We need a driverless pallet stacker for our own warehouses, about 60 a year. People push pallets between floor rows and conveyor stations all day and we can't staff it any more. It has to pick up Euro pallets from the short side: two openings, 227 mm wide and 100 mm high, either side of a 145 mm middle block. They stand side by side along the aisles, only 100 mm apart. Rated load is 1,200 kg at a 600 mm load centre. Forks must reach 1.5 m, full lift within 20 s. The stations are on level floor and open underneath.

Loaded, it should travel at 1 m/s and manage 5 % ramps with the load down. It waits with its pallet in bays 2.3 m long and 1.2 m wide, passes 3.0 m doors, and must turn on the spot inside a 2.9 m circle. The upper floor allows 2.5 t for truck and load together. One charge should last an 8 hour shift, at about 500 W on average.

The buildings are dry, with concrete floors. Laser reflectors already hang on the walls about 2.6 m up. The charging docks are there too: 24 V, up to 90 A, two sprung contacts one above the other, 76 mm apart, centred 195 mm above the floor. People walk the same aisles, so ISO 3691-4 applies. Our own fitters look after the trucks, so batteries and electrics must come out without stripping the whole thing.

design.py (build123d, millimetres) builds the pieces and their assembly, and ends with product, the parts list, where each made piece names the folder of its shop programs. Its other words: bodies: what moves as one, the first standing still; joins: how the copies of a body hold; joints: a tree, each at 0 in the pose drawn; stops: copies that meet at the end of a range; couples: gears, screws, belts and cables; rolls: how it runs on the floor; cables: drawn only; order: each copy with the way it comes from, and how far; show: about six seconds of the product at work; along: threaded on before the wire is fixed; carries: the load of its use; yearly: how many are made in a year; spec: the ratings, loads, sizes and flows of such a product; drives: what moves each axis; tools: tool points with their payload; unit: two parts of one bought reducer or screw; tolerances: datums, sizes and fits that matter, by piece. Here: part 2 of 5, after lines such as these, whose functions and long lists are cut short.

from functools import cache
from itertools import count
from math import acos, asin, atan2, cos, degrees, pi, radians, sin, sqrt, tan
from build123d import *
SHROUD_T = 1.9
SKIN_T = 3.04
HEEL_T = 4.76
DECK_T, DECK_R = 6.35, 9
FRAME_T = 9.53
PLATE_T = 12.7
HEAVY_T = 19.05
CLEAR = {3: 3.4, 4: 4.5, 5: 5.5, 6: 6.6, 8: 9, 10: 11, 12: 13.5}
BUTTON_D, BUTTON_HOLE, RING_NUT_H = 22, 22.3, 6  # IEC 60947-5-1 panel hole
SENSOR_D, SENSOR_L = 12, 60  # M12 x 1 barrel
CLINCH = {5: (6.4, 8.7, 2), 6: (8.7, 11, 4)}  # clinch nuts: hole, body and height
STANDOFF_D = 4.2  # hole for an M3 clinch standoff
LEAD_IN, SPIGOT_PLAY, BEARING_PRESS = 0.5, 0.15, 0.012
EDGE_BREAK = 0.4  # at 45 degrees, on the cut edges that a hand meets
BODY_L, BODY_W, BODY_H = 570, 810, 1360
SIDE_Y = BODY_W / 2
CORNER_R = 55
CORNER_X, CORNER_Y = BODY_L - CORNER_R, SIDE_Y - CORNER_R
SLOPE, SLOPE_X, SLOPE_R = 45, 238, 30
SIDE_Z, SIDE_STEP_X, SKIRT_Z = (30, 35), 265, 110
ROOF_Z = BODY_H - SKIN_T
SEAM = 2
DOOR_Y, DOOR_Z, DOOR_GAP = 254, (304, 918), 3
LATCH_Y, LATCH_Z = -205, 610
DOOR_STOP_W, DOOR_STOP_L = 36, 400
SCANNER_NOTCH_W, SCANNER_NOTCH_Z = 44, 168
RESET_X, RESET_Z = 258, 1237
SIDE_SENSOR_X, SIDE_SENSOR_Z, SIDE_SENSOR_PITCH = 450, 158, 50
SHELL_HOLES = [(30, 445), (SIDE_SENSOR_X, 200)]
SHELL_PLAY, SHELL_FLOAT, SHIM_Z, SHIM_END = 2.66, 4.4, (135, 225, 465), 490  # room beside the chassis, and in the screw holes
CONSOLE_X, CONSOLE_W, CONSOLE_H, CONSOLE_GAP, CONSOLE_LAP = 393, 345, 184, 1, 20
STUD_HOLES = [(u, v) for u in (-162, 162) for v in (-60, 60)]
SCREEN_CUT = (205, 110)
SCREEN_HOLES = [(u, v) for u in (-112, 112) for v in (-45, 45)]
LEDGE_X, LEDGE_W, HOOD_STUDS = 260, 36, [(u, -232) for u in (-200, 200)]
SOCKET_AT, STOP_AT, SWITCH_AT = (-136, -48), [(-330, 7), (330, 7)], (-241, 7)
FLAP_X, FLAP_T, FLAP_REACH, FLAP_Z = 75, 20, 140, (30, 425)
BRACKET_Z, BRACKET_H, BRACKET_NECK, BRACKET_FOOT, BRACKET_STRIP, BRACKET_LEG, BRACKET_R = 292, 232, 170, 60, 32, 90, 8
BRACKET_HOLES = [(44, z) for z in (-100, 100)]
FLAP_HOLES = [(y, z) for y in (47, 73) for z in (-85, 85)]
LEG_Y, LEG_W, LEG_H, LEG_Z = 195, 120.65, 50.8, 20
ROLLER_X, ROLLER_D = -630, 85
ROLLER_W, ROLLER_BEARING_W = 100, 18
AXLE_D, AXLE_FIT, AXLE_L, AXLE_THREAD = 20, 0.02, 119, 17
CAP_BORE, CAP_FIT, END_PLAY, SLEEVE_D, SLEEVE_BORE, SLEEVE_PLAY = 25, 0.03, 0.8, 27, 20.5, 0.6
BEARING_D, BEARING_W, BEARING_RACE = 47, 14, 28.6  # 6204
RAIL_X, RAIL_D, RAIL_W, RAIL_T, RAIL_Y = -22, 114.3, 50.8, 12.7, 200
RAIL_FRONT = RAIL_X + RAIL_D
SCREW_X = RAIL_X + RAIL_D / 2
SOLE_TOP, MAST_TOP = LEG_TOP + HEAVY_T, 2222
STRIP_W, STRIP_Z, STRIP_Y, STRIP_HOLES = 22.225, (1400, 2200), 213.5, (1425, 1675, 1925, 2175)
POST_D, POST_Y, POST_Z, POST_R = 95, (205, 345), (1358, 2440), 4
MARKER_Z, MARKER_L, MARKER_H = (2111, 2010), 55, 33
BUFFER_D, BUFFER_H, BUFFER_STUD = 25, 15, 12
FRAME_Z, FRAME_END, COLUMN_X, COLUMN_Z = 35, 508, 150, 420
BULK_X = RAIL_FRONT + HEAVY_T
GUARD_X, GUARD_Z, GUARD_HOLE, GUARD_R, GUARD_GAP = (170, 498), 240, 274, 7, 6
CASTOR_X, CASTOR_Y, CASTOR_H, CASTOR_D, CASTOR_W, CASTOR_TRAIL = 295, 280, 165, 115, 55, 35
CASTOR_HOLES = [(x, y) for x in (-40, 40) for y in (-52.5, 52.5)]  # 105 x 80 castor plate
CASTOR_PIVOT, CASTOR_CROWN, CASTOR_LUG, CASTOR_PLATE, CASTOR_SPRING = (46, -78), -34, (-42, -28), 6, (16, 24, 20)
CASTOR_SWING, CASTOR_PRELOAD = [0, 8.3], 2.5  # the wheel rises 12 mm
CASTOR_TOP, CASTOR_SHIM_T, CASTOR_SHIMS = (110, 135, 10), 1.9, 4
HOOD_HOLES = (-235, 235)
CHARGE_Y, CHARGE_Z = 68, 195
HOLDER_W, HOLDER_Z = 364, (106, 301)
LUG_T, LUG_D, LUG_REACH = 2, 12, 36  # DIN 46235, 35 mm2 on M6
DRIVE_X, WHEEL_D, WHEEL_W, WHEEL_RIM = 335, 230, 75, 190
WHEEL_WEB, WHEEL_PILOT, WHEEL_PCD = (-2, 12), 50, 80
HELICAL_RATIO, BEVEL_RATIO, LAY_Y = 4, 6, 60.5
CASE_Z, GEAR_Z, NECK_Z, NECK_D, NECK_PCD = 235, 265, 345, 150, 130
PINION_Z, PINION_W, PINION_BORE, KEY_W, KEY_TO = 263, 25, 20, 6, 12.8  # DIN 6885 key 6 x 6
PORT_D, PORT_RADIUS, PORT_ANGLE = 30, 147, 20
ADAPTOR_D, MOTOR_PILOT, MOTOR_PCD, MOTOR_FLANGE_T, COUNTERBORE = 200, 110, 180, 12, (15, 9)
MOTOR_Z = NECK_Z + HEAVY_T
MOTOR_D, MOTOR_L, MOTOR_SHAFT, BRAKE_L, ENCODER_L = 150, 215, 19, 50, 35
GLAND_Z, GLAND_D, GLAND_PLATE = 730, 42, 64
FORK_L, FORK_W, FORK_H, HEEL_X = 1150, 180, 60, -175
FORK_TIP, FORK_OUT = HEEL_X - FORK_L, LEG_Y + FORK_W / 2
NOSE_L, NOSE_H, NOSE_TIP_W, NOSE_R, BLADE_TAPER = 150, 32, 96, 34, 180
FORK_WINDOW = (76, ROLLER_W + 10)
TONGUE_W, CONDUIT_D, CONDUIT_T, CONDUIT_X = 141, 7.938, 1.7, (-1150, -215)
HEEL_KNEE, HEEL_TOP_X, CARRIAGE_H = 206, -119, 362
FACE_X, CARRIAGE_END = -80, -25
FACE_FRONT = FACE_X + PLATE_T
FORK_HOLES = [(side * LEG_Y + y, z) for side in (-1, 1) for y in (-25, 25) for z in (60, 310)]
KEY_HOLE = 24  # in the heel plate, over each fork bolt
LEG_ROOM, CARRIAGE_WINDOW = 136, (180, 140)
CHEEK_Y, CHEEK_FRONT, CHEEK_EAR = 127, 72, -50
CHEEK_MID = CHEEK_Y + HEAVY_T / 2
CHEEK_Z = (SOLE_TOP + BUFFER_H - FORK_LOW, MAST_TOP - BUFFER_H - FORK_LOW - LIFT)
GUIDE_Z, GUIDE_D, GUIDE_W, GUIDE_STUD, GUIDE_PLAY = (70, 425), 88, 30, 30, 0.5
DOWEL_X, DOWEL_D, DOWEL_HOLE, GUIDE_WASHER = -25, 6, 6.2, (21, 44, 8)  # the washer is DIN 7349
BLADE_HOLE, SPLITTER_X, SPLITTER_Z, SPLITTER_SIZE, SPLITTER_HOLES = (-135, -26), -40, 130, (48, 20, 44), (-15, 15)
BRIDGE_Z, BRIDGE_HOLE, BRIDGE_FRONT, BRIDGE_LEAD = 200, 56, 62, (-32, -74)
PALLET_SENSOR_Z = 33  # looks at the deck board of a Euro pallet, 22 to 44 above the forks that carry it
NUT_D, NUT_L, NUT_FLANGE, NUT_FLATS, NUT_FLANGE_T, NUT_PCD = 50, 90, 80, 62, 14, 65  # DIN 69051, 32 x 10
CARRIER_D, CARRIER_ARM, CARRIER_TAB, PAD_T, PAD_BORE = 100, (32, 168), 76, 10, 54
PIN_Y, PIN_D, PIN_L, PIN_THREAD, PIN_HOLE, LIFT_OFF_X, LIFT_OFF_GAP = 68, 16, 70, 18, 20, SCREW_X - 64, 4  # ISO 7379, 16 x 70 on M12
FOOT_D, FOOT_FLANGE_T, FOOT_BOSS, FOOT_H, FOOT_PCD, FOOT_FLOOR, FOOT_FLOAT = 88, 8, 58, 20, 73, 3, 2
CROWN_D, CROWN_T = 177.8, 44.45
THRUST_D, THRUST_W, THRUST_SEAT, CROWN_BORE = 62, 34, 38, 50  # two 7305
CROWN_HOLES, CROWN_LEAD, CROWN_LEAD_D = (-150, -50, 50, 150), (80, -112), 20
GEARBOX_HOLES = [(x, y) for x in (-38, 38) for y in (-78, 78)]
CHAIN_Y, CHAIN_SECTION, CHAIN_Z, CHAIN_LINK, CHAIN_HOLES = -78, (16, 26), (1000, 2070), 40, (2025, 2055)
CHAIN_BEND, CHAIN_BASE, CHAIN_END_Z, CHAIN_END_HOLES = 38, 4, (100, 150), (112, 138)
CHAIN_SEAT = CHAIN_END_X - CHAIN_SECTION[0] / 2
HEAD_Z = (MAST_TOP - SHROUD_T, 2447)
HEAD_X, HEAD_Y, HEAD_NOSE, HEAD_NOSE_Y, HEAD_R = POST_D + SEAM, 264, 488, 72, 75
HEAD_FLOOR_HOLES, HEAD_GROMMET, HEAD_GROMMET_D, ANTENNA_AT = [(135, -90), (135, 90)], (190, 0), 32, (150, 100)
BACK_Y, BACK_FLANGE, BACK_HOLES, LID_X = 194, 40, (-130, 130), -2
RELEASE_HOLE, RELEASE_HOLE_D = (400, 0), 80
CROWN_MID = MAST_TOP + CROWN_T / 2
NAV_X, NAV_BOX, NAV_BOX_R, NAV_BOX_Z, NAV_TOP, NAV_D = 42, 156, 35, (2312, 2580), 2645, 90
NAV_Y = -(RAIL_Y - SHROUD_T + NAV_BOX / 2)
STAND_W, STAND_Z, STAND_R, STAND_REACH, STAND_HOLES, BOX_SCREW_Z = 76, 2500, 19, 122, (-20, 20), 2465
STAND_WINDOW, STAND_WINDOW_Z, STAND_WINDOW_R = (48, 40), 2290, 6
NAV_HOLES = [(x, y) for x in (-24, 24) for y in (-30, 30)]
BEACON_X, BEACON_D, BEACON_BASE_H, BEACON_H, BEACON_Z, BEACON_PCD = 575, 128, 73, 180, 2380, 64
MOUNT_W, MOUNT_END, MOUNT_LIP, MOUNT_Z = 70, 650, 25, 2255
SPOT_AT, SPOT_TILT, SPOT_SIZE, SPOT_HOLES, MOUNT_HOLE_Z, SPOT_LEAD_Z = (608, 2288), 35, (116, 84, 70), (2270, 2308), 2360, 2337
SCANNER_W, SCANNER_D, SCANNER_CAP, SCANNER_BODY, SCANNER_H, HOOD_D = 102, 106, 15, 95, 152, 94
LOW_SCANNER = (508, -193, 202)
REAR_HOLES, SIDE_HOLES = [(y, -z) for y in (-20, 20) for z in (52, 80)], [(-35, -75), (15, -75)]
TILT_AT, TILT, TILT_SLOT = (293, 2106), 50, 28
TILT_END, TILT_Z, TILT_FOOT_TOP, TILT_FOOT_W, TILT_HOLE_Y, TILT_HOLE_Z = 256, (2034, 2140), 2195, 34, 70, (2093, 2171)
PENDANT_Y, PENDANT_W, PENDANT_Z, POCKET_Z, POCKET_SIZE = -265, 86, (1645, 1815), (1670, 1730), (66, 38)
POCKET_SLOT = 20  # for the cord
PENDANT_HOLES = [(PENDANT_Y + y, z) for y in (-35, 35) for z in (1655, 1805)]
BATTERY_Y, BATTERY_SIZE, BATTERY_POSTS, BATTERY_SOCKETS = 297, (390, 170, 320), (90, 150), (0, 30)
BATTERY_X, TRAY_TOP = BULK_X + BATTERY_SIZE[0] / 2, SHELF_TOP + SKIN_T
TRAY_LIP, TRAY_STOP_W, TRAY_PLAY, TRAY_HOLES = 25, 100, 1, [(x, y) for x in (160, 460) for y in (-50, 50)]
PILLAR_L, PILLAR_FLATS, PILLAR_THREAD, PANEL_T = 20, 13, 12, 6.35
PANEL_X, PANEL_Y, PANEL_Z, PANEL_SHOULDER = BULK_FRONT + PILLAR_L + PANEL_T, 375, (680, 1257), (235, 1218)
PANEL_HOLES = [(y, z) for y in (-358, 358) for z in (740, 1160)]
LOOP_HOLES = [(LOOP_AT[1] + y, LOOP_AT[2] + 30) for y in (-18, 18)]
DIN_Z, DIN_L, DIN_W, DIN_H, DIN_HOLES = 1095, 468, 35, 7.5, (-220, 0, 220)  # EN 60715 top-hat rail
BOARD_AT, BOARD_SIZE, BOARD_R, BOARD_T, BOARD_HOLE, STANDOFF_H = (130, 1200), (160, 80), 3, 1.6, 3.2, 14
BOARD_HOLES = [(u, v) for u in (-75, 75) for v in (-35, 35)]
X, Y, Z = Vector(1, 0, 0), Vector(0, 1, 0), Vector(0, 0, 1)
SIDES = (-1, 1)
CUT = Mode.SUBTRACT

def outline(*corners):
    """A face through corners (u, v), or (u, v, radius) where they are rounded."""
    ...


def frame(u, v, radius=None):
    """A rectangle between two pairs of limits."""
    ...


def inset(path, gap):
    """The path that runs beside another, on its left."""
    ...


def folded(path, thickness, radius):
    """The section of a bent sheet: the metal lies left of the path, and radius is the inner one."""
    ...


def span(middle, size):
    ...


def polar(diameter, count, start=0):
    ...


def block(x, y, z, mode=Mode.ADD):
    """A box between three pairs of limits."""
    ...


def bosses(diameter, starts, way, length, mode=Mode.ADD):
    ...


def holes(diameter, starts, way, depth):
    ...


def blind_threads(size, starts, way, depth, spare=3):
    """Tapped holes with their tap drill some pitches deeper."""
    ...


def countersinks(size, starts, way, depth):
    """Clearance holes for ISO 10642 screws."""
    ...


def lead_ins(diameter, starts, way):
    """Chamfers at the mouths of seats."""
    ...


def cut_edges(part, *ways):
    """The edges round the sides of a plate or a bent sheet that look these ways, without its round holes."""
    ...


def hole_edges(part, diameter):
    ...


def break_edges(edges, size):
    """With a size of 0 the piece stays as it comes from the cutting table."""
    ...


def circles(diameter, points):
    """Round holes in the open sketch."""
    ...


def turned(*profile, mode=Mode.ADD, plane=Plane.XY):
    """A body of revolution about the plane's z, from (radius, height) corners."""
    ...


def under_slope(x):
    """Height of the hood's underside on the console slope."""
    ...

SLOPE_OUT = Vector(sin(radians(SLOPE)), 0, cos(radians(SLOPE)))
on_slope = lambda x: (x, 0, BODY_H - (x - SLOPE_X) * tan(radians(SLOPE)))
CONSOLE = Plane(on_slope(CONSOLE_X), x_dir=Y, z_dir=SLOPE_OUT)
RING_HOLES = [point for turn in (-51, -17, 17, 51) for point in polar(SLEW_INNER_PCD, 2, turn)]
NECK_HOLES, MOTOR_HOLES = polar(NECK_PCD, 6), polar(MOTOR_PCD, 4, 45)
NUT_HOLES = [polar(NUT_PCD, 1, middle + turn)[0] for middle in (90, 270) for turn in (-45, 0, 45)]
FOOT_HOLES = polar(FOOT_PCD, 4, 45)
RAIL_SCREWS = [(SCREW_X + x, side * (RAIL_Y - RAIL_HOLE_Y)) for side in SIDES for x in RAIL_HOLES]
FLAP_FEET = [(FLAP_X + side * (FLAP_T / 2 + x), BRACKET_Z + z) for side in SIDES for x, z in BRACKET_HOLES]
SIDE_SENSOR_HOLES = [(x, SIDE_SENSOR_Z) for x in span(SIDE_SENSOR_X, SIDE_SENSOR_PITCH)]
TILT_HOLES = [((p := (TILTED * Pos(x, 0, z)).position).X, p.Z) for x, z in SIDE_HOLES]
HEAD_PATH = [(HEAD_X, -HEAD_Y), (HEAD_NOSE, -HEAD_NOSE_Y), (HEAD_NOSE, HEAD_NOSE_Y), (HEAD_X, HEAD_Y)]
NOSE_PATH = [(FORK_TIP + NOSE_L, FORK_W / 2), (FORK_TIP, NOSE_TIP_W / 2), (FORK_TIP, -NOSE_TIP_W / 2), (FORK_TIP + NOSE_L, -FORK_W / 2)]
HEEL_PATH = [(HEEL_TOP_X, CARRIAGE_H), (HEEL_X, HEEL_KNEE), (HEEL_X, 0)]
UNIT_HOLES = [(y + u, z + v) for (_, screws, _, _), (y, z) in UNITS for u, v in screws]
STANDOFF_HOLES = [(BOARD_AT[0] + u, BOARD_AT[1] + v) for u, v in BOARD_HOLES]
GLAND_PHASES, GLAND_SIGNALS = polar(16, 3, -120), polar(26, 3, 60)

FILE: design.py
def make_crown():
    """Lies on the rails, and holds the bearings from which the lift screw hangs."""
    with BuildPart() as crown:
        with BuildSketch():
            add(frame((RAIL_X, RAIL_X + CROWN_D), (-RAIL_Y, RAIL_Y)))
            circles(CROWN_BORE, [(SCREW_X, 0)])
            circles(CLEAR[10], [(RAIL_FRONT + HEAVY_T / 2, y) for y in CROWN_HOLES])
            circles(CLEAR[6], RAIL_SCREWS)
            circles(CROWN_LEAD_D, [CROWN_LEAD])
        extrude(amount=CROWN_T)
        holes(THRUST_D, [(SCREW_X, 0, CROWN_T)], -Z, THRUST_SEAT)
        lead_ins(THRUST_D, [(SCREW_X, 0, CROWN_T)], -Z)
        blind_threads(10, [(SCREW_X + x, y, CROWN_T) for x, y in GEARBOX_HOLES], -Z, 20)
        blind_threads(8, [(SCREW_X, side * CHEEK_MID, 0) for side in SIDES], Z, 15)
        blind_threads(6, HEAD_FLOOR_HOLES, Z, 12)
        blind_threads(6, [(RAIL_X, y, CROWN_T / 2) for y in BACK_HOLES], X, 12)
        blind_threads(8, [(NAV_X + x, -RAIL_Y, CROWN_T / 2) for x in STAND_HOLES], Y, 18)
    return crown.part


def make_foot_housing():
    """The outer ring floats in it, so that the screw can stretch."""
    with BuildPart() as housing:
        mouth = BEARING_D / 2
        turned((mouth - 4, 0), (FOOT_D / 2, 0), (FOOT_D / 2, FOOT_FLANGE_T), (FOOT_BOSS / 2, FOOT_FLANGE_T), (FOOT_BOSS / 2, FOOT_H),
               (mouth + 0.8, FOOT_H), (mouth, FOOT_H - 0.8), (mouth, FOOT_FLOOR), (mouth - 4, FOOT_FLOOR))
        holes(CLEAR[6], FOOT_HOLES, Z, FOOT_FLANGE_T)
    return housing.part


# ---- Forks and carriage

def make_fork_deck(edge_break=EDGE_BREAK):
    """Its tongue runs between the blades' heels to the fork back. The load roller looks up through its window when the forks are down."""
    with BuildPart() as deck:
        with BuildSketch():
            a, b, c, d = NOSE_PATH
            heel, back = HEEL_X + SEAM, FACE_X - HEAVY_T
            add(outline((back, TONGUE_W / 2), (heel, TONGUE_W / 2, 1), (heel, FORK_W / 2), a, (*b, NOSE_R + HEEL_T), (*c, NOSE_R + HEEL_T), d,
                        (heel, -FORK_W / 2), (heel, -TONGUE_W / 2, 1), (back, -TONGUE_W / 2)))
            add(frame(span(ROLLER_X, FORK_WINDOW[0]), span(0, FORK_WINDOW[1]), 4), mode=CUT)
        extrude(amount=-DECK_T)
        break_edges(cut_edges(deck, Z).filter_by(lambda e: e.center().X < HEEL_X), edge_break)
    return deck.part


def make_fork_blade(edge_break=EDGE_BREAK):
    """Side of the fork and its upright heel in one piece; its tip is butt-welded to the nose. At the heel, 1200 kg give 126 MPa."""
    with BuildPart() as blade:
        with BuildSketch(Plane.XZ):
            top, knee, heel = inset(HEEL_PATH, HEEL_T)
            start, back = inset(NOSE_PATH, HEEL_T)[0][0], FACE_X - HEAVY_T
            add(outline((start, -DECK_T), (start, -DECK_T - NOSE_H), (start + BLADE_TAPER, -FORK_H), (back, -FORK_H), (back, top[1]),
                        top, (*knee, 12), (heel[0], -DECK_T, 2.5)))
            circles(14, [BLADE_HOLE])
        extrude(amount=HEAVY_T / 2, both=True)
        break_edges(cut_edges(blade, Y, -Y).filter_by(lambda e: e.center().Z < -DECK_T - NOSE_H), edge_break)
    return blade.part


def make_fork_nose():
    with BuildPart() as nose:
        with BuildSketch():
            add(folded(NOSE_PATH, HEEL_T, NOSE_R))
        extrude(amount=-NOSE_H)
        holes(SENSOR_D, [(FORK_TIP, 0, -NOSE_H / 2)], X, HEEL_T)
    return nose.part


def make_conduit():
    """Keeps the lead of a fork's sensor away from the leg."""
    with BuildPart() as conduit:
        with BuildSketch(Plane.YZ.offset(CONDUIT_X[0])):
            Circle(CONDUIT_D / 2)
            Circle(CONDUIT_D / 2 - CONDUIT_T, mode=CUT)
        extrude(amount=CONDUIT_X[1] - CONDUIT_X[0])
    return conduit.part


def make_heel_plate(edge_break=EDGE_BREAK):
    """A straight key reaches each fork bolt through it, at any height of the lift."""
    with BuildPart() as heel:
        with BuildSketch(Plane.XZ):
            add(folded(HEEL_PATH, HEEL_T, 8))
        extrude(amount=FORK_OUT, both=True)
        holes(SENSOR_D, [(HEEL_X, 0, PALLET_SENSOR_Z)], X, HEEL_T)
        lean = atan2(HEEL_TOP_X - HEEL_X, CARRIAGE_H - HEEL_KNEE)
        inward = Vector(cos(lean), 0, -sin(lean))
        holes(KEY_HOLE, [(HEEL_X, y, z) for y, z in FORK_HOLES if z < HEEL_KNEE], X, HEEL_T)
        holes(KEY_HOLE, [Vector(HEEL_X + (z - HEEL_KNEE) * tan(lean), y, z) - inward for y, z in FORK_HOLES if z > HEEL_KNEE], inward, HEEL_T + 2)
        break_edges(cut_edges(heel, -X) + cut_edges(heel, X).sort_by(Axis.Z)[-1:] + hole_edges(heel, KEY_HOLE), edge_break)
    return heel.part


def carriage_plate(top):
    """Outline of the fork back and of the carriage face: notched over the legs, with a window for the leads."""
    with BuildSketch() as plate:
        add(frame((-FORK_OUT, FORK_OUT), (-FORK_H, top)))
        for side in SIDES:
            add(frame(span(side * LEG_Y, LEG_ROOM), (-2 * FORK_H, -DECK_T), 4), mode=CUT)
        add(frame(span(0, CARRIAGE_WINDOW[0]), (20, 20 + CARRIAGE_WINDOW[1]), 25), mode=CUT)
    return plate.sketch


def make_fork_back(edge_break=EDGE_BREAK):
    with BuildPart() as back:
        with BuildSketch(Plane.YZ):
            add(carriage_plate(CARRIAGE_H - 20))
            circles(CLEAR[12], FORK_HOLES)
        extrude(amount=-HEAVY_T)
        break_edges(cut_edges(back, X, -X), edge_break)
    return back.part


def make_carriage_face(edge_break=EDGE_BREAK):
    with BuildPart() as face:
        with BuildSketch(Plane.YZ):
            add(carriage_plate(CARRIAGE_H - DECK_T))
            circles(12, FORK_HOLES)
        extrude(amount=PLATE_T)
        break_edges(cut_edges(face, X, -X), edge_break)
    return face.part


def make_carriage_end(edge_break=EDGE_BREAK):
    with BuildPart() as end:
        with BuildSketch(Plane.XZ):
            add(frame((FACE_FRONT, CARRIAGE_END), (-FORK_H, CARRIAGE_H - DECK_T)))
        extrude(amount=DECK_T / 2, both=True)
        break_edges(cut_edges(end, Y, -Y).filter_by(lambda e: e.center().X > FACE_FRONT + SEAM), edge_break)
    return end.part


def make_carriage_cap(edge_break=EDGE_BREAK):
    with BuildPart() as cap:
        with BuildSketch():
            add(frame((FACE_X + SEAM, CARRIAGE_END), (-FORK_OUT, FORK_OUT)))
            for side in SIDES:
                add(frame((CHEEK_EAR - 5, 0), span(side * CHEEK_MID, HEAVY_T + 2), 1), mode=CUT)
        extrude(amount=-DECK_T)
        break_edges(cut_edges(cap, Z, -Z).filter_by(lambda e: abs(abs(e.center().Y) - CHEEK_MID) > HEAVY_T), edge_break)
    return cap.part


def make_cheek(edge_break=EDGE_BREAK):
    """Carries two guide rollers, each clocked by its dowel, and meets the buffers at both ends of the lift."""
    with BuildPart() as cheek:
        with BuildSketch(Plane.XZ):
            low, high = CHEEK_Z
            add(outline((FACE_FRONT, low), (CHEEK_FRONT, low, 6), (CHEEK_FRONT, high, 6), (CHEEK_EAR + 25, high), (CHEEK_EAR, high - 25),
                        (CHEEK_EAR, CARRIAGE_H - DECK_T, 3), (FACE_FRONT, CARRIAGE_H - DECK_T)))
            circles(GUIDE_STUD, [(SCREW_X, z) for z in GUIDE_Z])
            circles(DOWEL_HOLE, [(SCREW_X + DOWEL_X, z) for z in GUIDE_Z])
            circles(5, [(SPLITTER_X, SPLITTER_Z + z) for z in SPLITTER_HOLES])
        extrude(amount=HEAVY_T / 2, both=True)
        for side in SIDES:
            lead_ins(GUIDE_STUD, [(SCREW_X, side * HEAVY_T / 2, z) for z in GUIDE_Z], -side * Y)
        break_edges(cut_edges(cheek, Y, -Y).filter_by(lambda e: e.center().X > FACE_FRONT + SEAM), edge_break)
    return cheek.part


def make_bridge():
    """Only rests on the nut's pad: the forks come down by their own weight, and stay on whatever they meet."""
    with BuildPart() as bridge:
        with BuildSketch():
            add(frame((FACE_FRONT, BRIDGE_FRONT), (-CHEEK_Y, CHEEK_Y)))
            with Locations((SCREW_X, 0)):
                Circle(CARRIER_D / 2 + SEAM)
            circles(BRIDGE_HOLE, [(SCREW_X, 0)])
            circles(PIN_HOLE, [(SCREW_X, side * PIN_Y) for side in SIDES])
            circles(SENSOR_D, [(LIFT_OFF_X, 0)])
            circles(18, [BRIDGE_LEAD])
        extrude(amount=HEAVY_T)
    return bridge.part


def make_nut_carrier():
    """Centred and bolted on the ball nut. Its two pins keep the nut from turning, and the lift-off switch looks at its tab."""
    with BuildPart() as carrier:
        with BuildSketch() as plan:
            Circle(CARRIER_D / 2)
            RectangleRounded(*CARRIER_ARM, 6)
            add(frame((-CARRIER_TAB, 0), span(0, CARRIER_ARM[0]), 6))
            fillet(plan.vertices().filter_by(lambda v: abs(Vector(v).length - CARRIER_D / 2) < 0.01 and abs(v.Y) > 1), 6)
            Circle(NUT_D / 2, mode=CUT)
            circles(8, NUT_HOLES)
            circles(12, [(0, side * PIN_Y) for side in SIDES])
        extrude(amount=HEAVY_T)
        lead_ins(NUT_D, [(0, 0)], Z)
    return carrier.part


def make_nut_pad():
    """Rubber of 70 Shore A, at 2.5 MPa under the rated load. The carriage's tilt of 2.5 mrad passes only 13 N m to the nut, and the bridge
    can settle 2 mm off the screw's axis in any direction."""
    with BuildPart() as pad:
        with BuildSketch():
            Circle(CARRIER_D / 2)
            Circle(PAD_BORE / 2, mode=CUT)
        extrude(amount=PAD_T)
    return pad.part


def make_chain_bracket():
    """Carries the moving end of the energy chain, two bend radii behind its fixed run."""
    with BuildPart() as bracket:
        with BuildSketch(Plane.YZ.offset(CHAIN_SEAT)):
            (low, high), end = CHAIN_END_Z, CHAIN_Y + CHAIN_SECTION[1] / 2
            add(outline((-CHEEK_Y, low), (end, low, 5), (end, high, 5), (-CHEEK_Y, high)))
            circles(5, [(CHAIN_Y, z) for z in CHAIN_END_HOLES])
        extrude(amount=-DECK_T)
    return bracket.part


# ---- Posts and head

def make_post(side, edge_break):
    """Shroud and cable duct beside a rail; the right one carries the pendant."""
    with BuildPart() as post:
        with BuildSketch(Plane.XY.offset(POST_Z[0])):
            inner, outer = (side * y for y in POST_Y)
            add(folded([(POST_D, inner), (POST_D, outer), (0, outer)][::side], SHROUD_T, POST_R))
        extrude(amount=POST_Z[1] - POST_Z[0])
        holes(BUTTON_HOLE, [(POST_D / 2, outer, z) for z in MARKER_Z], -side * Y, SHROUD_T)
        if side < 0:
            holes(CLINCH[5][0], [(POST_D, y, z) for y, z in PENDANT_HOLES], -X, SHROUD_T)
        break_edges(cut_edges(post, X), edge_break)
    return post.part


def make_left_post(edge_break=EDGE_BREAK):
    return make_post(1, edge_break)


def make_right_post(edge_break=EDGE_BREAK):
    return make_post(-1, edge_break)


def make_post_back():
    # Welded in, as the brake can't fold so deep a channel
    with BuildPart() as back:
        with BuildSketch(Plane.YZ):
            add(frame((POST_Y[0], POST_Y[1] - SHROUD_T), POST_Z))
            circles(CLEAR[6], [(STRIP_Y, z) for z in STRIP_HOLES])
        extrude(amount=SHROUD_T / 2, both=True)
    return back.part


def make_post_cap():
    with BuildPart() as cap:
        with BuildSketch():
            outer = POST_Y[1] - SHROUD_T
            add(outline((SHROUD_T, POST_Y[0]), (POST_D - SHROUD_T, POST_Y[0]), (POST_D - SHROUD_T, outer, POST_R + 0.5), (SHROUD_T, outer)))
        extrude(amount=-SHROUD_T)
    return cap.part


def head_station(x):
    """How far along the head's right flank a given x lies."""
    return (x - HEAD_X) / cos(atan2(HEAD_Y - HEAD_NOSE_Y, HEAD_NOSE - HEAD_X))


def make_head_wall(edge_break=EDGE_BREAK):
    with BuildPart() as wall:
        with BuildSketch(Plane.XY.offset(HEAD_Z[0])):
            add(folded(HEAD_PATH, SHROUD_T, HEAD_R - SHROUD_T))
        extrude(amount=HEAD_Z[1] - HEAD_Z[0])
        flank = Vector(HEAD_PATH[1]) - Vector(HEAD_PATH[0])
        with BuildSketch(Plane(HEAD_PATH[0], x_dir=flank, z_dir=flank.cross(Z))):
            add(frame((-10, head_station(NAV_X + NAV_BOX / 2 + SEAM)), (NAV_BOX_Z[0] - SEAM, NAV_TOP), 2))
        extrude(amount=5, both=True, mode=CUT)
        holes(CLEAR[6], [(HEAD_NOSE, 0, z) for z in (*SPOT_HOLES, MOUNT_HOLE_Z)], -X, SHROUD_T)
        holes(14, [(HEAD_NOSE, 0, SPOT_LEAD_Z)], -X, SHROUD_T)
        break_edges(cut_edges(wall, X), edge_break)
    return wall.part


def head_plan(*rear):
    """The room inside the head's wall, closed at the rear by further corners."""
    a, b, c, d = inset(HEAD_PATH, SHROUD_T)
    return outline(a, (*b, HEAD_R), (*c, HEAD_R), d, *rear)


def make_head_lid(edge_break=EDGE_BREAK):
    with BuildPart() as lid:
        with BuildSketch():
            rear = RAIL_X - SKIN_T
            add(head_plan((HEAD_X, POST_Y[0] - SEAM, 1), (rear, POST_Y[0] - SEAM), (rear, -BACK_Y), (HEAD_X, -BACK_Y)))
            add(frame((0, NAV_X + NAV_BOX / 2 + SEAM), (-SIDE_Y, -BACK_Y), 2), mode=CUT)
            circles(CLEAR[6], [(LID_X, y) for y in BACK_HOLES])
            circles(BUTTON_HOLE, [ANTENNA_AT])
        extrude(amount=-SHROUD_T)
        break_edges(cut_edges(lid, Z) + cut_edges(lid, -Z).filter_by(lambda e: e.center().X < NAV_X + NAV_BOX / 2 + 2 * SEAM), edge_break)
    return lid.part


def make_head_floor(edge_break=EDGE_BREAK):
    """Through its plugged hole a hand reaches the lift brake's release lever."""
    with BuildPart() as floor:
        with BuildSketch():
            add(head_plan())
            add(frame((0, BULK_X + SEAM), (-RAIL_Y - SEAM, RAIL_Y + SEAM), 2), mode=CUT)
            circles(CLEAR[6], HEAD_FLOOR_HOLES)
            circles(HEAD_GROMMET_D, [HEAD_GROMMET])
            circles(RELEASE_HOLE_D, [RELEASE_HOLE])
        extrude(amount=SHROUD_T)
        break_edges(cut_edges(floor, -Z), edge_break)
    return floor.part

def make_head_back(edge_break=EDGE_BREAK):
    """Its slots let it come up to the lid once the head is on."""
    with BuildPart() as back:
        with BuildSketch(Plane.XZ):
            rear, top = RAIL_X - SKIN_T, HEAD_Z[1] - SHROUD_T
            add(folded([(rear + BACK_FLANGE, top), (rear, top), (rear, MAST_TOP + 4)], SKIN_T, SKIN_T))
        extrude(amount=BACK_Y, both=True)
        with BuildSketch(Plane.YZ.offset(rear)):
            with Locations(*[(y, CROWN_MID) for y in BACK_HOLES]):
                SlotOverall(CLEAR[6] + SHELL_FLOAT, CLEAR[6], rotation=90)
        extrude(amount=SKIN_T, mode=CUT)
        holes(CLINCH[6][0], [(LID_X, y, top) for y in BACK_HOLES], -Z, SKIN_T)
        break_edges(cut_edges(back, -X).filter_by(lambda e: e.length > CLEAR[6] * pi), edge_break)
    return back.part


def make_scanner_stand():
    """Carries the navigation scanner straight from the crown; the signal cables pass through its window."""
    with BuildPart() as stand:
        with BuildSketch(Plane.YZ):
            add(folded([(-RAIL_Y, MAST_TOP + 4), (-RAIL_Y, STAND_Z), (-RAIL_Y - STAND_REACH, STAND_Z)], FRAME_T, STAND_R))
        extrude(amount=STAND_W / 2, both=True)
        with BuildSketch(Plane.XZ.offset(RAIL_Y)):
            add(frame(span(0, STAND_WINDOW[0]), span(STAND_WINDOW_Z, STAND_WINDOW[1]), STAND_WINDOW_R))
        extrude(amount=FRAME_T, mode=CUT)
        holes(CLEAR[8], [(x, -RAIL_Y, CROWN_MID) for x in STAND_HOLES], -Y, FRAME_T)
        holes(6, [(x, -RAIL_Y, BOX_SCREW_Z) for x in STAND_HOLES], -Y, FRAME_T)
        holes(CLEAR[5], [(x, NAV_Y + y, STAND_Z) for x, y in NAV_HOLES], -Z, FRAME_T)
        holes(16, [(0, NAV_Y, STAND_Z)], -Z, FRAME_T)
    return stand.part


def make_scanner_box():
    """Rolled from one strip, with its seam toward the head."""
    with BuildPart() as box:
        with BuildSketch(Plane.XY.offset(NAV_BOX_Z[0])):
            half = NAV_BOX / 2
            add(folded([(-0.25, half), (-half, half), (-half, -half), (half, -half), (half, half), (0.25, half)], SHROUD_T, NAV_BOX_R - SHROUD_T))
        extrude(amount=NAV_BOX_Z[1] - NAV_BOX_Z[0] - SHROUD_T)
        holes(CLEAR[6], [(x, half, BOX_SCREW_Z) for x in STAND_HOLES], -Y, SHROUD_T)
    return box.part


def make_scanner_box_lid():
    with BuildPart() as lid:
        with BuildSketch():
            RectangleRounded(NAV_BOX, NAV_BOX, NAV_BOX_R)
            Circle(NAV_D / 2 + SEAM, mode=CUT)
        extrude(amount=-SHROUD_T)
    return lid.part


def make_beacon_bracket():
    with BuildPart() as bracket:
        with BuildSketch(Plane.XZ):
            add(folded([(MOUNT_END, BEACON_Z - MOUNT_LIP), (MOUNT_END, BEACON_Z), (HEAD_NOSE, BEACON_Z), (HEAD_NOSE, MOUNT_Z)], SKIN_T, SKIN_T))
        extrude(amount=MOUNT_W / 2, both=True)
        holes(CLEAR[6], [(HEAD_NOSE, 0, z) for z in SPOT_HOLES], X, SKIN_T)
        holes(CLINCH[6][0], [(HEAD_NOSE, 0, MOUNT_HOLE_Z)], X, SKIN_T)
        holes(14, [(HEAD_NOSE, 0, SPOT_LEAD_Z)], X, SKIN_T)
        holes(CLEAR[5], [(BEACON_X + x, y, BEACON_Z) for x, y in polar(BEACON_PCD, 4, 45)], -Z, SKIN_T)
        holes(14, [(BEACON_X - BEACON_PCD / 2, 0, BEACON_Z)], -Z, SKIN_T)
    return bracket.part


def make_tilt_bracket(side):
    """The scanner turns about its lower screw, and the upper one clamps it in an arc slot."""
    with BuildPart() as bracket:
        with BuildSketch(Plane.XY.offset(TILT_Z[0])):
            cheek = side * SCANNER_W / 2
            add(folded([(BULK_X, cheek + side * TILT_FOOT_W), (BULK_X, cheek), (TILT_END, cheek)][::side], SKIN_T, SKIN_T))
        extrude(amount=TILT_FOOT_TOP - TILT_Z[0])
        with BuildSketch(Plane.XZ):
            add(outline((BULK_X + 15, TILT_FOOT_TOP), (BULK_X + 35, TILT_Z[1] + 8), (TILT_END, TILT_Z[1] - 8), (TILT_END, TILT_FOOT_TOP)))
            with Locations(TILT_HOLES[1]):
                Circle(CLEAR[5] / 2)
                SlotArc(Edge.make_circle(SIDE_HOLES[1][0] - SIDE_HOLES[0][0], Plane.XY, 180 - TILT - TILT_SLOT, 180 - TILT), CLEAR[5])
        extrude(amount=SCANNER_W, both=True, mode=CUT)
        holes(CLEAR[6], [(BULK_X, side * TILT_HOLE_Y, z) for z in TILT_HOLE_Z], X, SKIN_T)
    return bracket.part


def make_left_tilt_bracket():
    return make_tilt_bracket(1)


def make_right_tilt_bracket():
    return make_tilt_bracket(-1)


def make_pendant_plate():
    with BuildPart() as plate:
        with BuildSketch(Plane.YZ):
            add(frame(span(PENDANT_Y, PENDANT_W), PENDANT_Z, 5))
            circles(CLEAR[5], PENDANT_HOLES)
        extrude(amount=SKIN_T)
    return plate.part


def make_pendant_pocket():
    """One half of the holster; the pendant's cord passes between the two."""
    with BuildPart() as pocket:
        with BuildSketch():
            half, depth = POCKET_SIZE[0] / 2 + SHROUD_T, POCKET_SIZE[1] + SHROUD_T
            add(folded([(0, -half), (depth, -half), (depth, -POCKET_SLOT / 2)], SHROUD_T, SHROUD_T))
        extrude(amount=(POCKET_Z[1] - POCKET_Z[0]) / 2, both=True)
    return pocket.part


# ---- Shell

def shell_holes():
    """Holes over the side frame's threads, wide enough for the errors of two weldments."""
    for d, points in ((CLEAR[6], SHELL_HOLES), (CLEAR[8], FLAP_FEET), (CLEAR[5], SIDE_SENSOR_HOLES), (14, [(SIDE_SENSOR_X, SIDE_SENSOR_Z)])):
        circles(d + SHELL_FLOAT, points)


def make_shell_side(edge_break=EDGE_BREAK):
    with BuildPart() as side:
        with BuildSketch(Plane.XZ):
            knee = inset([(CORNER_X, on_slope(CORNER_X)[2]), (SLOPE_X, BODY_H), (0, BODY_H)], SKIN_T)[1]
            add(outline((0, SIDE_Z[0], 20), (SIDE_STEP_X, SIDE_Z[0]), (SIDE_STEP_X, SIDE_Z[1], 2), (CORNER_X, SIDE_Z[1]), (CORNER_X, under_slope(CORNER_X)),
                        (*knee, SLOPE_R + 1), (0, ROOF_Z)))
            shell_holes()
            circles(BUTTON_HOLE, [(RESET_X, RESET_Z)])
        extrude(amount=SKIN_T / 2, both=True)
        break_edges(cut_edges(side, Y, -Y), edge_break)
    return side.part


def make_shell_shim():
    """Pushed in from the rear once the shell is on, in the gauge that fills the gap; it backs every screw of that side."""
    with BuildPart() as shim:
        with BuildSketch(Plane.XZ):
            low, waist, high = SHIM_Z
            add(outline((0, low), (SHIM_END, low, 10), (SHIM_END, waist, 10), (COLUMN_X, waist, 20), (COLUMN_X, high, 20), (0, high)))
            shell_holes()
        extrude(amount=SHELL_PLAY / 2, both=True)
    return shim.part


def corner_cut(angle, edge_break):
    """Radial section of what the slope and the edge break take off a rolled corner."""
    way, setback = Vector(cos(radians(angle)), sin(radians(angle))), SKIN_T * sin(radians(SLOPE))
    top = under_slope(CORNER_X + (CORNER_R - setback * way.X) * way.X)
    rim = [(CORNER_R - edge_break, top), (65, top - (65 - CORNER_R + edge_break))] if edge_break else [(65, top)]
    return Wire.make_polygon([Vector(CORNER_X, CORNER_Y, z) + way * r for r, z in ((45, top), *rim, (65, BODY_H), (45, BODY_H))])


FRONT_TOP = under_slope(BODY_L - SKIN_T * sin(radians(SLOPE)))


def make_shell_front(edge_break=EDGE_BREAK):
    """Front with both rolled corners; its lower edge is raised for the low scanner's fan."""
    with BuildPart() as corner:
        with BuildSketch(Plane.XY.offset(SKIRT_Z)):
            with Locations((CORNER_X, CORNER_Y)):
                Circle(CORNER_R)
                Circle(CORNER_R - SKIN_T, mode=CUT)
                Rectangle(CORNER_R, CORNER_R, align=Align.MIN, mode=Mode.INTERSECT)
        extrude(amount=under_slope(CORNER_X) + 20 - SKIRT_Z)
        add(Solid.make_loft([corner_cut(angle, edge_break) for angle in range(-15, 106, 15)]), mode=CUT)
    with BuildPart() as front:
        with BuildSketch(Plane.YZ.offset(BODY_L)):
            add(frame((-CORNER_Y, CORNER_Y), (SKIRT_Z, FRONT_TOP)))
            add(frame(span(0, 2 * (DOOR_Y + DOOR_GAP)), (DOOR_Z[0] - DOOR_GAP, DOOR_Z[1] + DOOR_GAP), 6), mode=CUT)
            add(frame(span(CHARGE_Y, HOLDER_W + 2 * SEAM), (0, DOOR_Z[0] + 10)), mode=CUT)
            add(frame(span(LOW_SCANNER[1], SCANNER_NOTCH_W), (0, SCANNER_NOTCH_Z), 6), mode=CUT)
        extrude(amount=-SKIN_T)
        add(corner.part)
        mirror(corner.part, Plane.XZ)
        break_edges(cut_edges(front, X, -X).filter_by(lambda e: e.center().X > CORNER_X + SEAM and e.center().Z < FRONT_TOP - SEAM), edge_break)
        if edge_break:
            with BuildSketch(Plane.XZ):
                add(outline((BODY_L, FRONT_TOP), (BODY_L - edge_break, FRONT_TOP), (BODY_L, FRONT_TOP - edge_break)))
            extrude(amount=CORNER_Y, both=True, mode=CUT)
    return front.part


def make_hood(edge_break=EDGE_BREAK):
    """Top and console slope, notched at the rear for the mast. It is the service cover of the upper panel: with its plug pulled, two nuts off
    behind the door and two screws out on top, it lifts off square to the slope."""
    with BuildPart() as hood:
        with BuildSketch(Plane.XZ):
            add(folded([(BODY_L, on_slope(BODY_L)[2]), (SLOPE_X, BODY_H), (0, BODY_H)], SKIN_T, SLOPE_R))
        extrude(amount=SIDE_Y, both=True)
        with BuildSketch(Plane(on_slope(CORNER_X), x_dir=Y, z_dir=SLOPE_OUT)):
            for side in SIDES:
                add(frame(sorted((side * CORNER_Y, side * BODY_W)), (-2 * CORNER_R, 0)))
                with Locations((side * CORNER_Y, 0)):
                    Ellipse(CORNER_R, CORNER_R / cos(radians(SLOPE)), mode=CUT)
        extrude(amount=-SKIN_T, mode=CUT)
        with BuildSketch(CONSOLE):
            RectangleRounded(CONSOLE_W + 2 * CONSOLE_GAP, CONSOLE_H + 2 * CONSOLE_GAP, 4)
            with Locations(*STOP_AT, SWITCH_AT):
                Circle(BUTTON_HOLE / 2)
            with Locations(*HOOD_STUDS):
                Circle(3)
        extrude(amount=-SKIN_T, mode=CUT)
        with BuildSketch(Plane.XY.offset(BODY_H)):
            add(frame((-10, POST_D + SEAM), span(0, 2 * (POST_Y[1] + SEAM)), 4))
        extrude(amount=-SKIN_T, mode=CUT)
        holes(CLEAR[6] + SHELL_FLOAT, [(BULK_X + PLATE_T / 2, y, BODY_H) for y in HOOD_HOLES], -Z, SKIN_T)
        break_edges(cut_edges(hood, Z, -Z), edge_break)
    return hood.part


def make_hood_ledge():
    """Ties the shell's sides and front together under the slope; the hood lies on it."""
    with BuildPart() as ledge:
        with BuildSketch():
            rear, corner, front = (CONSOLE.to_local_coords(Vector(point)).Y for point in (
                on_slope(LEDGE_X), on_slope(CORNER_X), (BODY_L - SKIN_T, 0, FRONT_TOP)))
            right = [(SKIN_T - SIDE_Y, rear), (SKIN_T - SIDE_Y, corner), (-CORNER_Y, front)]
            rim = [*right, *[(-u, v) for u, v in right[::-1]]]
            add(outline(*rim))
            add(outline(*[(*point, 10) for point in inset([rim[-1], *rim, rim[0]], LEDGE_W)[1:-1]]), mode=CUT)
            circles(CLEAR[6] + SHELL_FLOAT, HOOD_STUDS)
        extrude(amount=-SKIN_T)
    return ledge.part


def make_console_frame():
    with BuildPart() as ledge:
        with BuildSketch():
            RectangleRounded(CONSOLE_W + 2 * CONSOLE_LAP, CONSOLE_H + 2 * CONSOLE_LAP, 8)
            RectangleRounded(CONSOLE_W - 2 * CONSOLE_LAP, CONSOLE_H - 2 * CONSOLE_LAP, 4, mode=CUT)
            circles(CLEAR[6], STUD_HOLES)
        extrude(amount=-SKIN_T)
    return ledge.part


def make_console_plate(edge_break=EDGE_BREAK):
    with BuildPart() as plate:
        with BuildSketch():
            RectangleRounded(CONSOLE_W, CONSOLE_H, 3)
            RectangleRounded(*SCREEN_CUT, 3, mode=CUT)
            circles(5, STUD_HOLES)
            circles(CLEAR[5], SCREEN_HOLES)
            circles(BUTTON_HOLE, [SOCKET_AT])
        extrude(amount=-SKIN_T)
        break_edges(plate.faces().sort_by(Axis.Z)[-1].outer_wire().edges(), edge_break)
    return plate.part


def make_door(edge_break=EDGE_BREAK):
    with BuildPart() as door:
        with BuildSketch(Plane.YZ):
            add(frame((-DOOR_Y, DOOR_Y), DOOR_Z, 4))
            circles(BUTTON_HOLE, [(LATCH_Y, LATCH_Z)])
        extrude(amount=-SKIN_T)
        break_edges(cut_edges(door, X, -X), edge_break)
    return door.part


def make_door_stop():
    """The door shuts on its front, and the latch's cam bears on its back."""
    with BuildPart() as stop:
        with BuildSketch(Plane.YZ):
            RectangleRounded(DOOR_STOP_W, DOOR_STOP_L, 4)
        extrude(amount=-SKIN_T)
    return stop.part


def make_flap_bracket():
    """Its foot lies on the shell along +x, and its leg holds the flap along +y."""
    with BuildPart() as bracket:
        with BuildSketch():
            add(folded([(0, BRACKET_LEG), (0, 0), (BRACKET_FOOT, 0)], DECK_T, BRACKET_R))
        extrude(amount=BRACKET_H / 2, both=True)
        for end in SIDES:
            block((0, BRACKET_FOOT - BRACKET_STRIP), (0, 22), (end * BRACKET_NECK / 2, end * BRACKET_H), CUT)
        fillet(bracket.edges().filter_by(Axis.Y).filter_by(lambda e: abs(e.center().Z) > BRACKET_H / 2 - 1 and e.center().Y < DECK_T), 8)
        holes(CLEAR[8], [(x, 0, z) for x, z in BRACKET_HOLES], Y, DECK_T)
        holes(CLEAR[6], [(0, y, z) for y, z in FLAP_HOLES], X, DECK_T)
    return bracket.part


def make_flap():
    """Rubber guard that keeps feet away from the load."""
    with BuildPart() as flap:
        with BuildSketch(Plane.YZ):
            add(frame((4, FLAP_REACH), FLAP_Z, 14))
            circles(7, [(y, BRACKET_Z + z) for y, z in FLAP_HOLES])
        extrude(amount=FLAP_T / 2, both=True)
    return flap.part


# ---- Electrics

def make_battery_tray():
    """Runner from the hatch: the battery slides in between its lips, and its ear lands on the bulkhead just short of the stop."""
    with BuildPart() as tray:
        half, stop = BATTERY_SIZE[1] / 2 + 2 * SKIN_T, BULK_X + BATTERY_SIZE[0] + TRAY_PLAY + SKIN_T
        start, end = DECK_T + SEAM, stop - 2 * SKIN_T - SEAM
        with BuildSketch(Plane.YZ.offset(start)):
            add(folded([(-half, TRAY_LIP), (-half, 0), (half, 0), (half, TRAY_LIP)], SKIN_T, SKIN_T))
        extrude(amount=end - start)
        with BuildSketch(Plane.XZ):
            add(folded([(BATTERY_X, 0), (stop, 0), (stop, TRAY_LIP)], SKIN_T, SKIN_T))
        extrude(amount=TRAY_STOP_W / 2, both=True)
        countersinks(4, [(x, y, SKIN_T) for x, y in TRAY_HOLES], -Z, SKIN_T)
    return tray.part


def make_panel():
    """Spreads the controllers' heat; it stands on pillars over the heads of the mast bolts."""
    with BuildPart() as panel:
        with BuildSketch(Plane.YZ):
            (low, high), (neck, shoulder) = PANEL_Z, PANEL_SHOULDER
            left = [(PANEL_Y, low, 8), (PANEL_Y, shoulder, 8), (neck, shoulder, 8), (neck, high, 8)]
            add(outline(*left, *[(-y, z, r) for y, z, r in left[::-1]]))
            circles(CLEAR[8], PANEL_HOLES)
            circles(5, [*UNIT_HOLES, *LOOP_HOLES, *[(y, DIN_Z) for y in DIN_HOLES]])
            circles(STANDOFF_D, STANDOFF_HOLES)
        extrude(amount=-PANEL_T)
    return panel.part


def make_lamp_board():
    """Switches beacon, blue spot, sounder and each marker lamp by itself; the amber ones show the way that the truck will turn."""
    with BuildPart() as board:
        with BuildSketch():
            RectangleRounded(*BOARD_SIZE, BOARD_R)
            circles(BOARD_HOLE, BOARD_HOLES)
        extrude(amount=BOARD_T)
    return board.part


# ---- Standard parts

@cache
def make_cap_screw(size, length):
    """ISO 4762."""
    head, key = {3: (5.5, 2.5), 5: (8.5, 4), 6: (10, 5), 8: (13, 6), 10: (16, 8), 12: (18, 10)}[size]
    with BuildPart() as screw:
        turned((0, -length), (size / 2 - 0.6, -length), (size / 2, 0.6 - length), (size / 2, 0), (head / 2, 0), (head / 2, 0.9 * size),
               (head / 2 - 0.1 * size, size), (0, size))
        with BuildSketch(Plane.XY.offset(size)):
            RegularPolygon(key / 2, 6, major_radius=False)
        extrude(amount=-0.55 * size, mode=CUT)
    return screw.part


@cache
def make_button_screw(size, length):
    """ISO 7380."""
    head, key = {5: (9.5, 3), 6: (10.5, 4), 8: (14, 5)}[size]
    with BuildPart() as screw:
        high = 0.55 * size
        turned((0, -length), (size / 2 - 0.6, -length), (size / 2, 0.6 - length), (size / 2, 0), (head / 2, 0), (head / 2, 0.15 * high),
               (0.45 * head, 0.4 * high), (0.65 * key, high), (0, high))
        with BuildSketch(Plane.XY.offset(high)):
            RegularPolygon(key / 2, 6, major_radius=False)
        extrude(amount=-0.6 * high, mode=CUT)
    return screw.part


@cache
def make_countersunk_screw(size, length):
    """ISO 10642."""
    with BuildPart() as screw:
        turned((0, -length), (size / 2 - 0.6, -length), (size / 2, 0.6 - length), (size / 2, -0.62 * size), (1.12 * size, 0), (0, 0))
        with BuildSketch():
            RegularPolygon({4: 2.5, 5: 3, 6: 4, 8: 5}[size] / 2, 6, major_radius=False)
        extrude(amount=-0.44 * size, mode=CUT)
    return screw.part


@cache
def make_nut(size, flats, height, collar=0):
    """Hexagon nut; collar is the height of a nylon insert."""
    with BuildPart() as nut:
        with BuildSketch():
            RegularPolygon(flats / 2, 6, major_radius=False)
        extrude(amount=height)
        edge = 0.062 * flats
        turned((0, 0), (flats / 2, 0), (flats / sqrt(3), edge), (flats / sqrt(3), height - edge), (flats / 2, height), (0, height), mode=Mode.INTERSECT)
        if collar:
            turned((0, height), (0.47 * flats, height), (0.4 * flats, height + collar), (0, height + collar))
        holes(size, [(0, 0)], Z, height + collar)
    return nut.part


@cache
def make_ring(bore, outside, height):
    """Washer, shim, bearing ring or standoff."""
    with BuildPart() as ring:
        with BuildSketch():
            Circle(outside / 2)
            Circle(bore / 2, mode=CUT)
        extrude(amount=height)
    return ring.part


def raceway(width, gap=0):
    race, middle = BEARING_RACE / 2 + gap, width / 2
    return (race, 0), (race, middle - 2), (race + 2, middle), (race, middle + 2), (race, width)


def make_bearing_inner(width):
    with BuildPart() as ring:
        turned((AXLE_D / 2, 0), *raceway(width), (AXLE_D / 2, width))
    return ring.part


def make_bearing_outer(width):
    with BuildPart() as ring:
        turned((BEARING_D / 2, 0), *raceway(width, 0.05), (BEARING_D / 2, width))
    return ring.part


def make_clinch_nut(size):
    shank, body, height = CLINCH[size]
    with BuildPart() as nut:
        turned((size / 2, -0.9), (shank / 2, -0.9), (shank / 2, 0), (body / 2, 0), (body / 2, height), (size / 2, height))
    return nut.part


def make_stud(size, length):
    with BuildPart() as stud:
        turned((0, 0), (size / 2, 0), (size / 2, length - 0.6), (size / 2 - 0.6, length), (0, length))
    return stud.part


def make_buffer():
    """Rubber buffer on an M8 stud."""
    with BuildPart() as buffer:
        turned((0, -BUFFER_STUD), (4, -BUFFER_STUD), (4, 0), (BUFFER_D / 2, 0), (BUFFER_D / 2, BUFFER_H, 2), (0, BUFFER_H))
    return buffer.part


def make_pillar():
    """Hexagon pillar with an M8 stud and an M8 hole."""
    with BuildPart() as pillar:
        with BuildSketch():
            RegularPolygon(PILLAR_FLATS / 2, 6, major_radius=False)
        extrude(amount=PILLAR_L)
        bosses(8, [(0, 0)], -Z, PILLAR_THREAD)
        holes(8, [(0, 0, PILLAR_L)], -Z, PILLAR_THREAD)
    return pillar.part


def make_cable_lug():
    """The palm lies on z = 0, and the barrel points along +x."""
    with BuildPart() as lug:
        with BuildSketch():
            add(frame((-8, 18), span(0, 16), 4))
            Circle(3.2, mode=CUT)
        extrude(amount=LUG_T)
        bosses(LUG_D, [(14, 0, LUG_D / 2)], X, LUG_REACH - 14)
    return lug.part


def make_grommet(hole, wall, lip=3, long=None):
    """Rubber lining of a round hole, or of a window that is so long; the wall lies on z = 0."""
    with BuildPart() as grommet:
        for grow, z, mode in ((lip, (-2, 0), Mode.ADD), (0, (0, wall), Mode.ADD), (lip, (wall, wall + 2), Mode.ADD), (-1.5, (-2, wall + 2), CUT)):
            with BuildSketch(Plane.XY.offset(z[0])):
                if long:
                    RectangleRounded(long + 2 * grow, hole + 2 * grow, STAND_WINDOW_R + grow)
                else:
                    Circle(hole / 2 + grow)
            extrude(amount=z[1] - z[0], mode=mode)
    return grommet.part


def make_gland():
    """Split rubber insert that grips the three phases and three signal leads of the traction motor; its hole squeezes it shut."""
    with BuildPart() as gland:
        rim, hole = GLAND_D / 2 + 4, GLAND_D / 2 + 0.2
        turned((0, -6), (rim, -6), (rim, 0), (hole, 0), (hole, SKIN_T), (rim, SKIN_T), (rim, SKIN_T + 6), (0, SKIN_T + 6))
        for d, points in ((10, GLAND_PHASES), (5, GLAND_SIGNALS)):
            holes(d, [(x, y, -6) for x, y in points], Z, SKIN_T + 12)
    return gland.part


def make_blanking_plug():
    """Closed rubber grommet; the wall lies on z = 0."""
    with BuildPart() as plug:
        hole = RELEASE_HOLE_D / 2
        turned((0, -2), (hole + 3, -2), (hole + 3, 0), (hole, 0), (hole, SHROUD_T), (hole + 3, SHROUD_T), (hole + 3, SHROUD_T + 2), (hole - 2, SHROUD_T + 2),
               (hole - 2, 0), (0, 0))
    return plug.part


def make_port_plug():
    """Its hole squeezes it, and it is pulled out by its knob; the flange lies on z = 0."""
    with BuildPart() as plug:
        shank = PORT_D / 2 + 0.2
        turned((0, -14), (shank - 1.5, -14), (shank, -11), (shank, 0), (shank + 3, 0), (shank + 3, 3), (4, 3), (4, 10), (8, 12), (8, 16, 2), (0, 16))
    return plug.part


def make_shoulder_screw(length=PIN_L):
    """ISO 7379; the shoulder stands on z = 0."""
    with BuildPart() as screw:
        turned((0, -PIN_THREAD), (5.4, -PIN_THREAD), (6, 0.6 - PIN_THREAD), (6, 0), (PIN_D / 2, 0), (PIN_D / 2, length), (12, length), (12, length + 10),
               (11, length + 11), (0, length + 11))
        with BuildSketch(Plane.XY.offset(length + 11)):
            RegularPolygon(4, 6, major_radius=False)
        extrude(amount=-6, mode=CUT)
    return screw.part


# ---- Bought running gear

def make_load_roller():
    with BuildPart() as roller:
        half, seat, bore, core = ROLLER_W / 2, ROLLER_W / 2 - ROLLER_BEARING_W, (BEARING_D - BEARING_PRESS) / 2, (SLEEVE_D + SLEEVE_PLAY) / 2
        turned((bore, -half), (ROLLER_D / 2, -half, 3), (ROLLER_D / 2, half, 3), (bore, half), (bore, seat), (20, seat), (core, seat - 6),
               (core, 6 - seat), (20, -seat), (bore, -seat))
        for side in SIDES:
            lead_ins(2 * bore, [(0, 0, side * half)], -side * Z)
    return roller.part


def make_castor_plate():
    with BuildPart() as plate:
        with BuildSketch():
            RectangleRounded(*CASTOR_TOP)
            circles(CLEAR[10], CASTOR_HOLES)
        extrude(amount=-6)
        turned((0, -6), (42, -6), (42, -16), (15, -16), (15, -22), (22, -22), (22, -28), (0, -28))
    return plate.part


CASTOR_AXLE, CASTOR_GAP = (-CASTOR_TRAIL, CASTOR_D / 2 - CASTOR_H), CASTOR_W / 2 + 0.2
CASTOR_SEAT = CASTOR_CROWN - CASTOR_SPRING[2]


def make_castor_fork():
    """Swivel head, with the pin on which the arm swings; its crown is the arm's stop."""
    with BuildPart() as fork:
        (x, z), inner = CASTOR_PIVOT, CASTOR_GAP + CASTOR_PLATE + 0.2
        with BuildSketch(Plane.XZ):
            add(outline((x + 14, -16.1), (-52, -16.1), (-52, CASTOR_CROWN), (0, CASTOR_CROWN), (x - 14, z - 14, 12), (x + 14, z - 14, 12)))
        extrude(amount=inner + CASTOR_PLATE, both=True)
        block((-70, 70), (-inner, inner), (-CASTOR_H, CASTOR_CROWN), CUT)
        bosses(12, [(x, -inner, z)], Y, 2 * inner)
        turned((0, -16), (15.05, -16), (15.05, -21.9), (22.1, -21.9), (22.1, -28.1), (0, -28.1), mode=CUT)
    return fork.part


def make_castor_arm():
    """Carries the wheel and the spring's seat; at the end of its swing its lugs lie flat under the crown."""
    with BuildPart() as arm:
        (x, z), (axle_x, axle_z) = CASTOR_PIVOT, CASTOR_AXLE
        rear, front = (tuple(Vector(x, z) + Vector(end - x, CASTOR_CROWN - z).rotate(Axis.Z, CASTOR_SWING[1]))[:2] for end in CASTOR_LUG)
        with BuildSketch(Plane.XZ):
            add(outline((x + 12, z + 12, 8), (x - 14, CASTOR_SEAT), (-4, CASTOR_SEAT), front, rear, (axle_x - 17, axle_z - 16, 14),
                        (axle_x + 15, axle_z - 16, 14), (x + 12, z - 12, 8)))
            circles(12.1, [CASTOR_PIVOT])
        extrude(amount=CASTOR_GAP + CASTOR_PLATE, both=True)
        block((-70, 70), (-CASTOR_GAP, CASTOR_GAP), (-CASTOR_H, 0), CUT)
        block(span(CASTOR_SPRING[0], CASTOR_SPRING[1] + 4), (-CASTOR_GAP, CASTOR_GAP), (CASTOR_SEAT - 5, CASTOR_SEAT))
        bosses(15, [(axle_x, -CASTOR_GAP - 10, axle_z)], Y, 2 * CASTOR_GAP + 20)
    return arm.part


def make_castor_spring():
    """Polyurethane; it is drawn into its seat, on which it presses."""
    with BuildPart() as spring:
        x, d, high = CASTOR_SPRING
        bosses(d, [(x, 0, CASTOR_CROWN)], -Z, high + CASTOR_PRELOAD)
    return spring.part


def make_castor_wheel():
    with BuildPart() as wheel:
        turned((7.55, -CASTOR_W / 2), (CASTOR_D / 2, -CASTOR_W / 2, 6), (CASTOR_D / 2, CASTOR_W / 2, 6), (7.55, CASTOR_W / 2))
    return wheel.part


def make_wheel_core():
    """Axis along z, with the hub's side toward +z."""
    with BuildPart() as core:
        half, rim, (outer, inner) = WHEEL_W / 2, WHEEL_RIM / 2, WHEEL_WEB
        turned((WHEEL_PILOT / 2, outer), (rim - 10, outer), (rim - 8, -half), (rim, -half), (rim, half), (rim - 8, half), (rim - 10, inner),
               (WHEEL_PILOT / 2, inner))
        holes(13, [(x, y, outer) for x, y in polar(WHEEL_PCD, 5)], Z, inner - outer)
    return core.part


def make_wheel_tyre():
    with BuildPart() as tyre:
        turned((WHEEL_RIM / 2, -WHEEL_W / 2), (WHEEL_D / 2, -WHEEL_W / 2, 6), (WHEEL_D / 2, WHEEL_W / 2, 6), (WHEEL_RIM / 2, WHEEL_W / 2))
    return tyre.part


WHEEL_AXIS = Plane((0, 0, WHEEL_D / 2), x_dir=X, z_dir=Y)


def hub_profile(gap=0):
    """Output shaft of the traction gearbox, with its crown wheel."""
    corners = [(0, 24), (20, 24), (20, 73), (50, 73), (50, 71.5), (63, 71.5), (63, 84), (20, 84), (20, 100), (0, 100)]
    return [(r and r + gap, h + (gap if h > 80 else -gap)) for r, h in corners]


def lay_profile(gap=0):
    """Lay shaft, with the bevel pinion below and the helical wheel above."""
    corners = [(0, 163), (8, 163), (10, 178), (10, 241), (48, 241), (48, 257), (10, 257), (10, 262), (0, 262)]
    return [(r and r + gap, h + (gap if h > 250 else -gap)) for r, h in corners]


def make_traction_case():
    """Helical-bevel gearbox; its neck is the steering turret."""
    with BuildPart() as case:
        neck, pilot = (NECK_D - SPIGOT_PLAY) / 2, (MOTOR_PILOT - SPIGOT_PLAY) / 2
        flange = GUARD_HOLE / 2 - GUARD_GAP
        turned((0, CASE_Z), (flange, CASE_Z, 3), (flange, CASE_Z + 15), (116, CASE_Z + 15), (116, GEAR_Z), (neck, GEAR_Z), (neck, NECK_Z - 1),
               (neck - 1, NECK_Z), (pilot, NECK_Z), (pilot, NECK_Z + 3), (pilot - 1, NECK_Z + 4), (0, NECK_Z + 4))
        with BuildSketch(Plane.XZ.offset(-42)):
            with Locations((0, WHEEL_D / 2)):
                Circle(78)
            add(outline((-70, WHEEL_D / 2), (70, WHEEL_D / 2), (42, CASE_Z + 2), (-42, CASE_Z + 2)))
        extrude(amount=-64)
        bosses(100, [(0, 26, WHEEL_D / 2)], Y, 16)
        turned(*hub_profile(0.1), mode=CUT, plane=WHEEL_AXIS)
        turned(*lay_profile(0.1), mode=CUT, plane=Plane((0, LAY_Y, 0)))
        turned((0, 239.9), (12.1, 239.9), (12.1, 289.9), (20.1, 289.9), (20.1, 330.1), (16.1, 330.1), (16.1, NECK_Z + 4), (0, NECK_Z + 4), mode=CUT)
        block((-6, 6), (0, 20), (241, 257), CUT)
        holes(8, [(x, y, GEAR_Z) for x, y in RING_HOLES], -Z, 19)
        holes(8, [(x, y, NECK_Z) for x, y in NECK_HOLES], -Z, 19)
    return case.part


def make_traction_hub():
    with BuildPart() as hub:
        turned(*hub_profile())
        turned((0, -4), (WHEEL_PILOT / 2, -4), (WHEEL_PILOT / 2, WHEEL_WEB[1]), (55, WHEEL_WEB[1]), (55, 24), (0, 24))
        bosses(12, [(x, y, WHEEL_WEB[1]) for x, y in polar(WHEEL_PCD, 5)], -Z, 30)
    return hub.part


def make_traction_lay_shaft():
    with BuildPart() as shaft:
        turned(*lay_profile())
    return shaft.part


def keyed_bore(diameter, z, mode):
    """A shaft end with its DIN 6885 key, or the bore that takes it."""
    bosses(diameter, [(0, 0, z[0])], Z, z[1] - z[0], mode)
    block((0, diameter / 2 + 2.5), span(0, KEY_W), z, mode)

def make_traction_input():
    with BuildPart() as shaft:
        turned((0, 240), (12, 240), (12, 290), (20, 290), (20, 330), (16, 330), (16, NECK_Z + 3), (0, NECK_Z + 3))
        keyed_bore(MOTOR_SHAFT, (MOTOR_Z - 55, NECK_Z + 3), CUT)
    return shaft.part
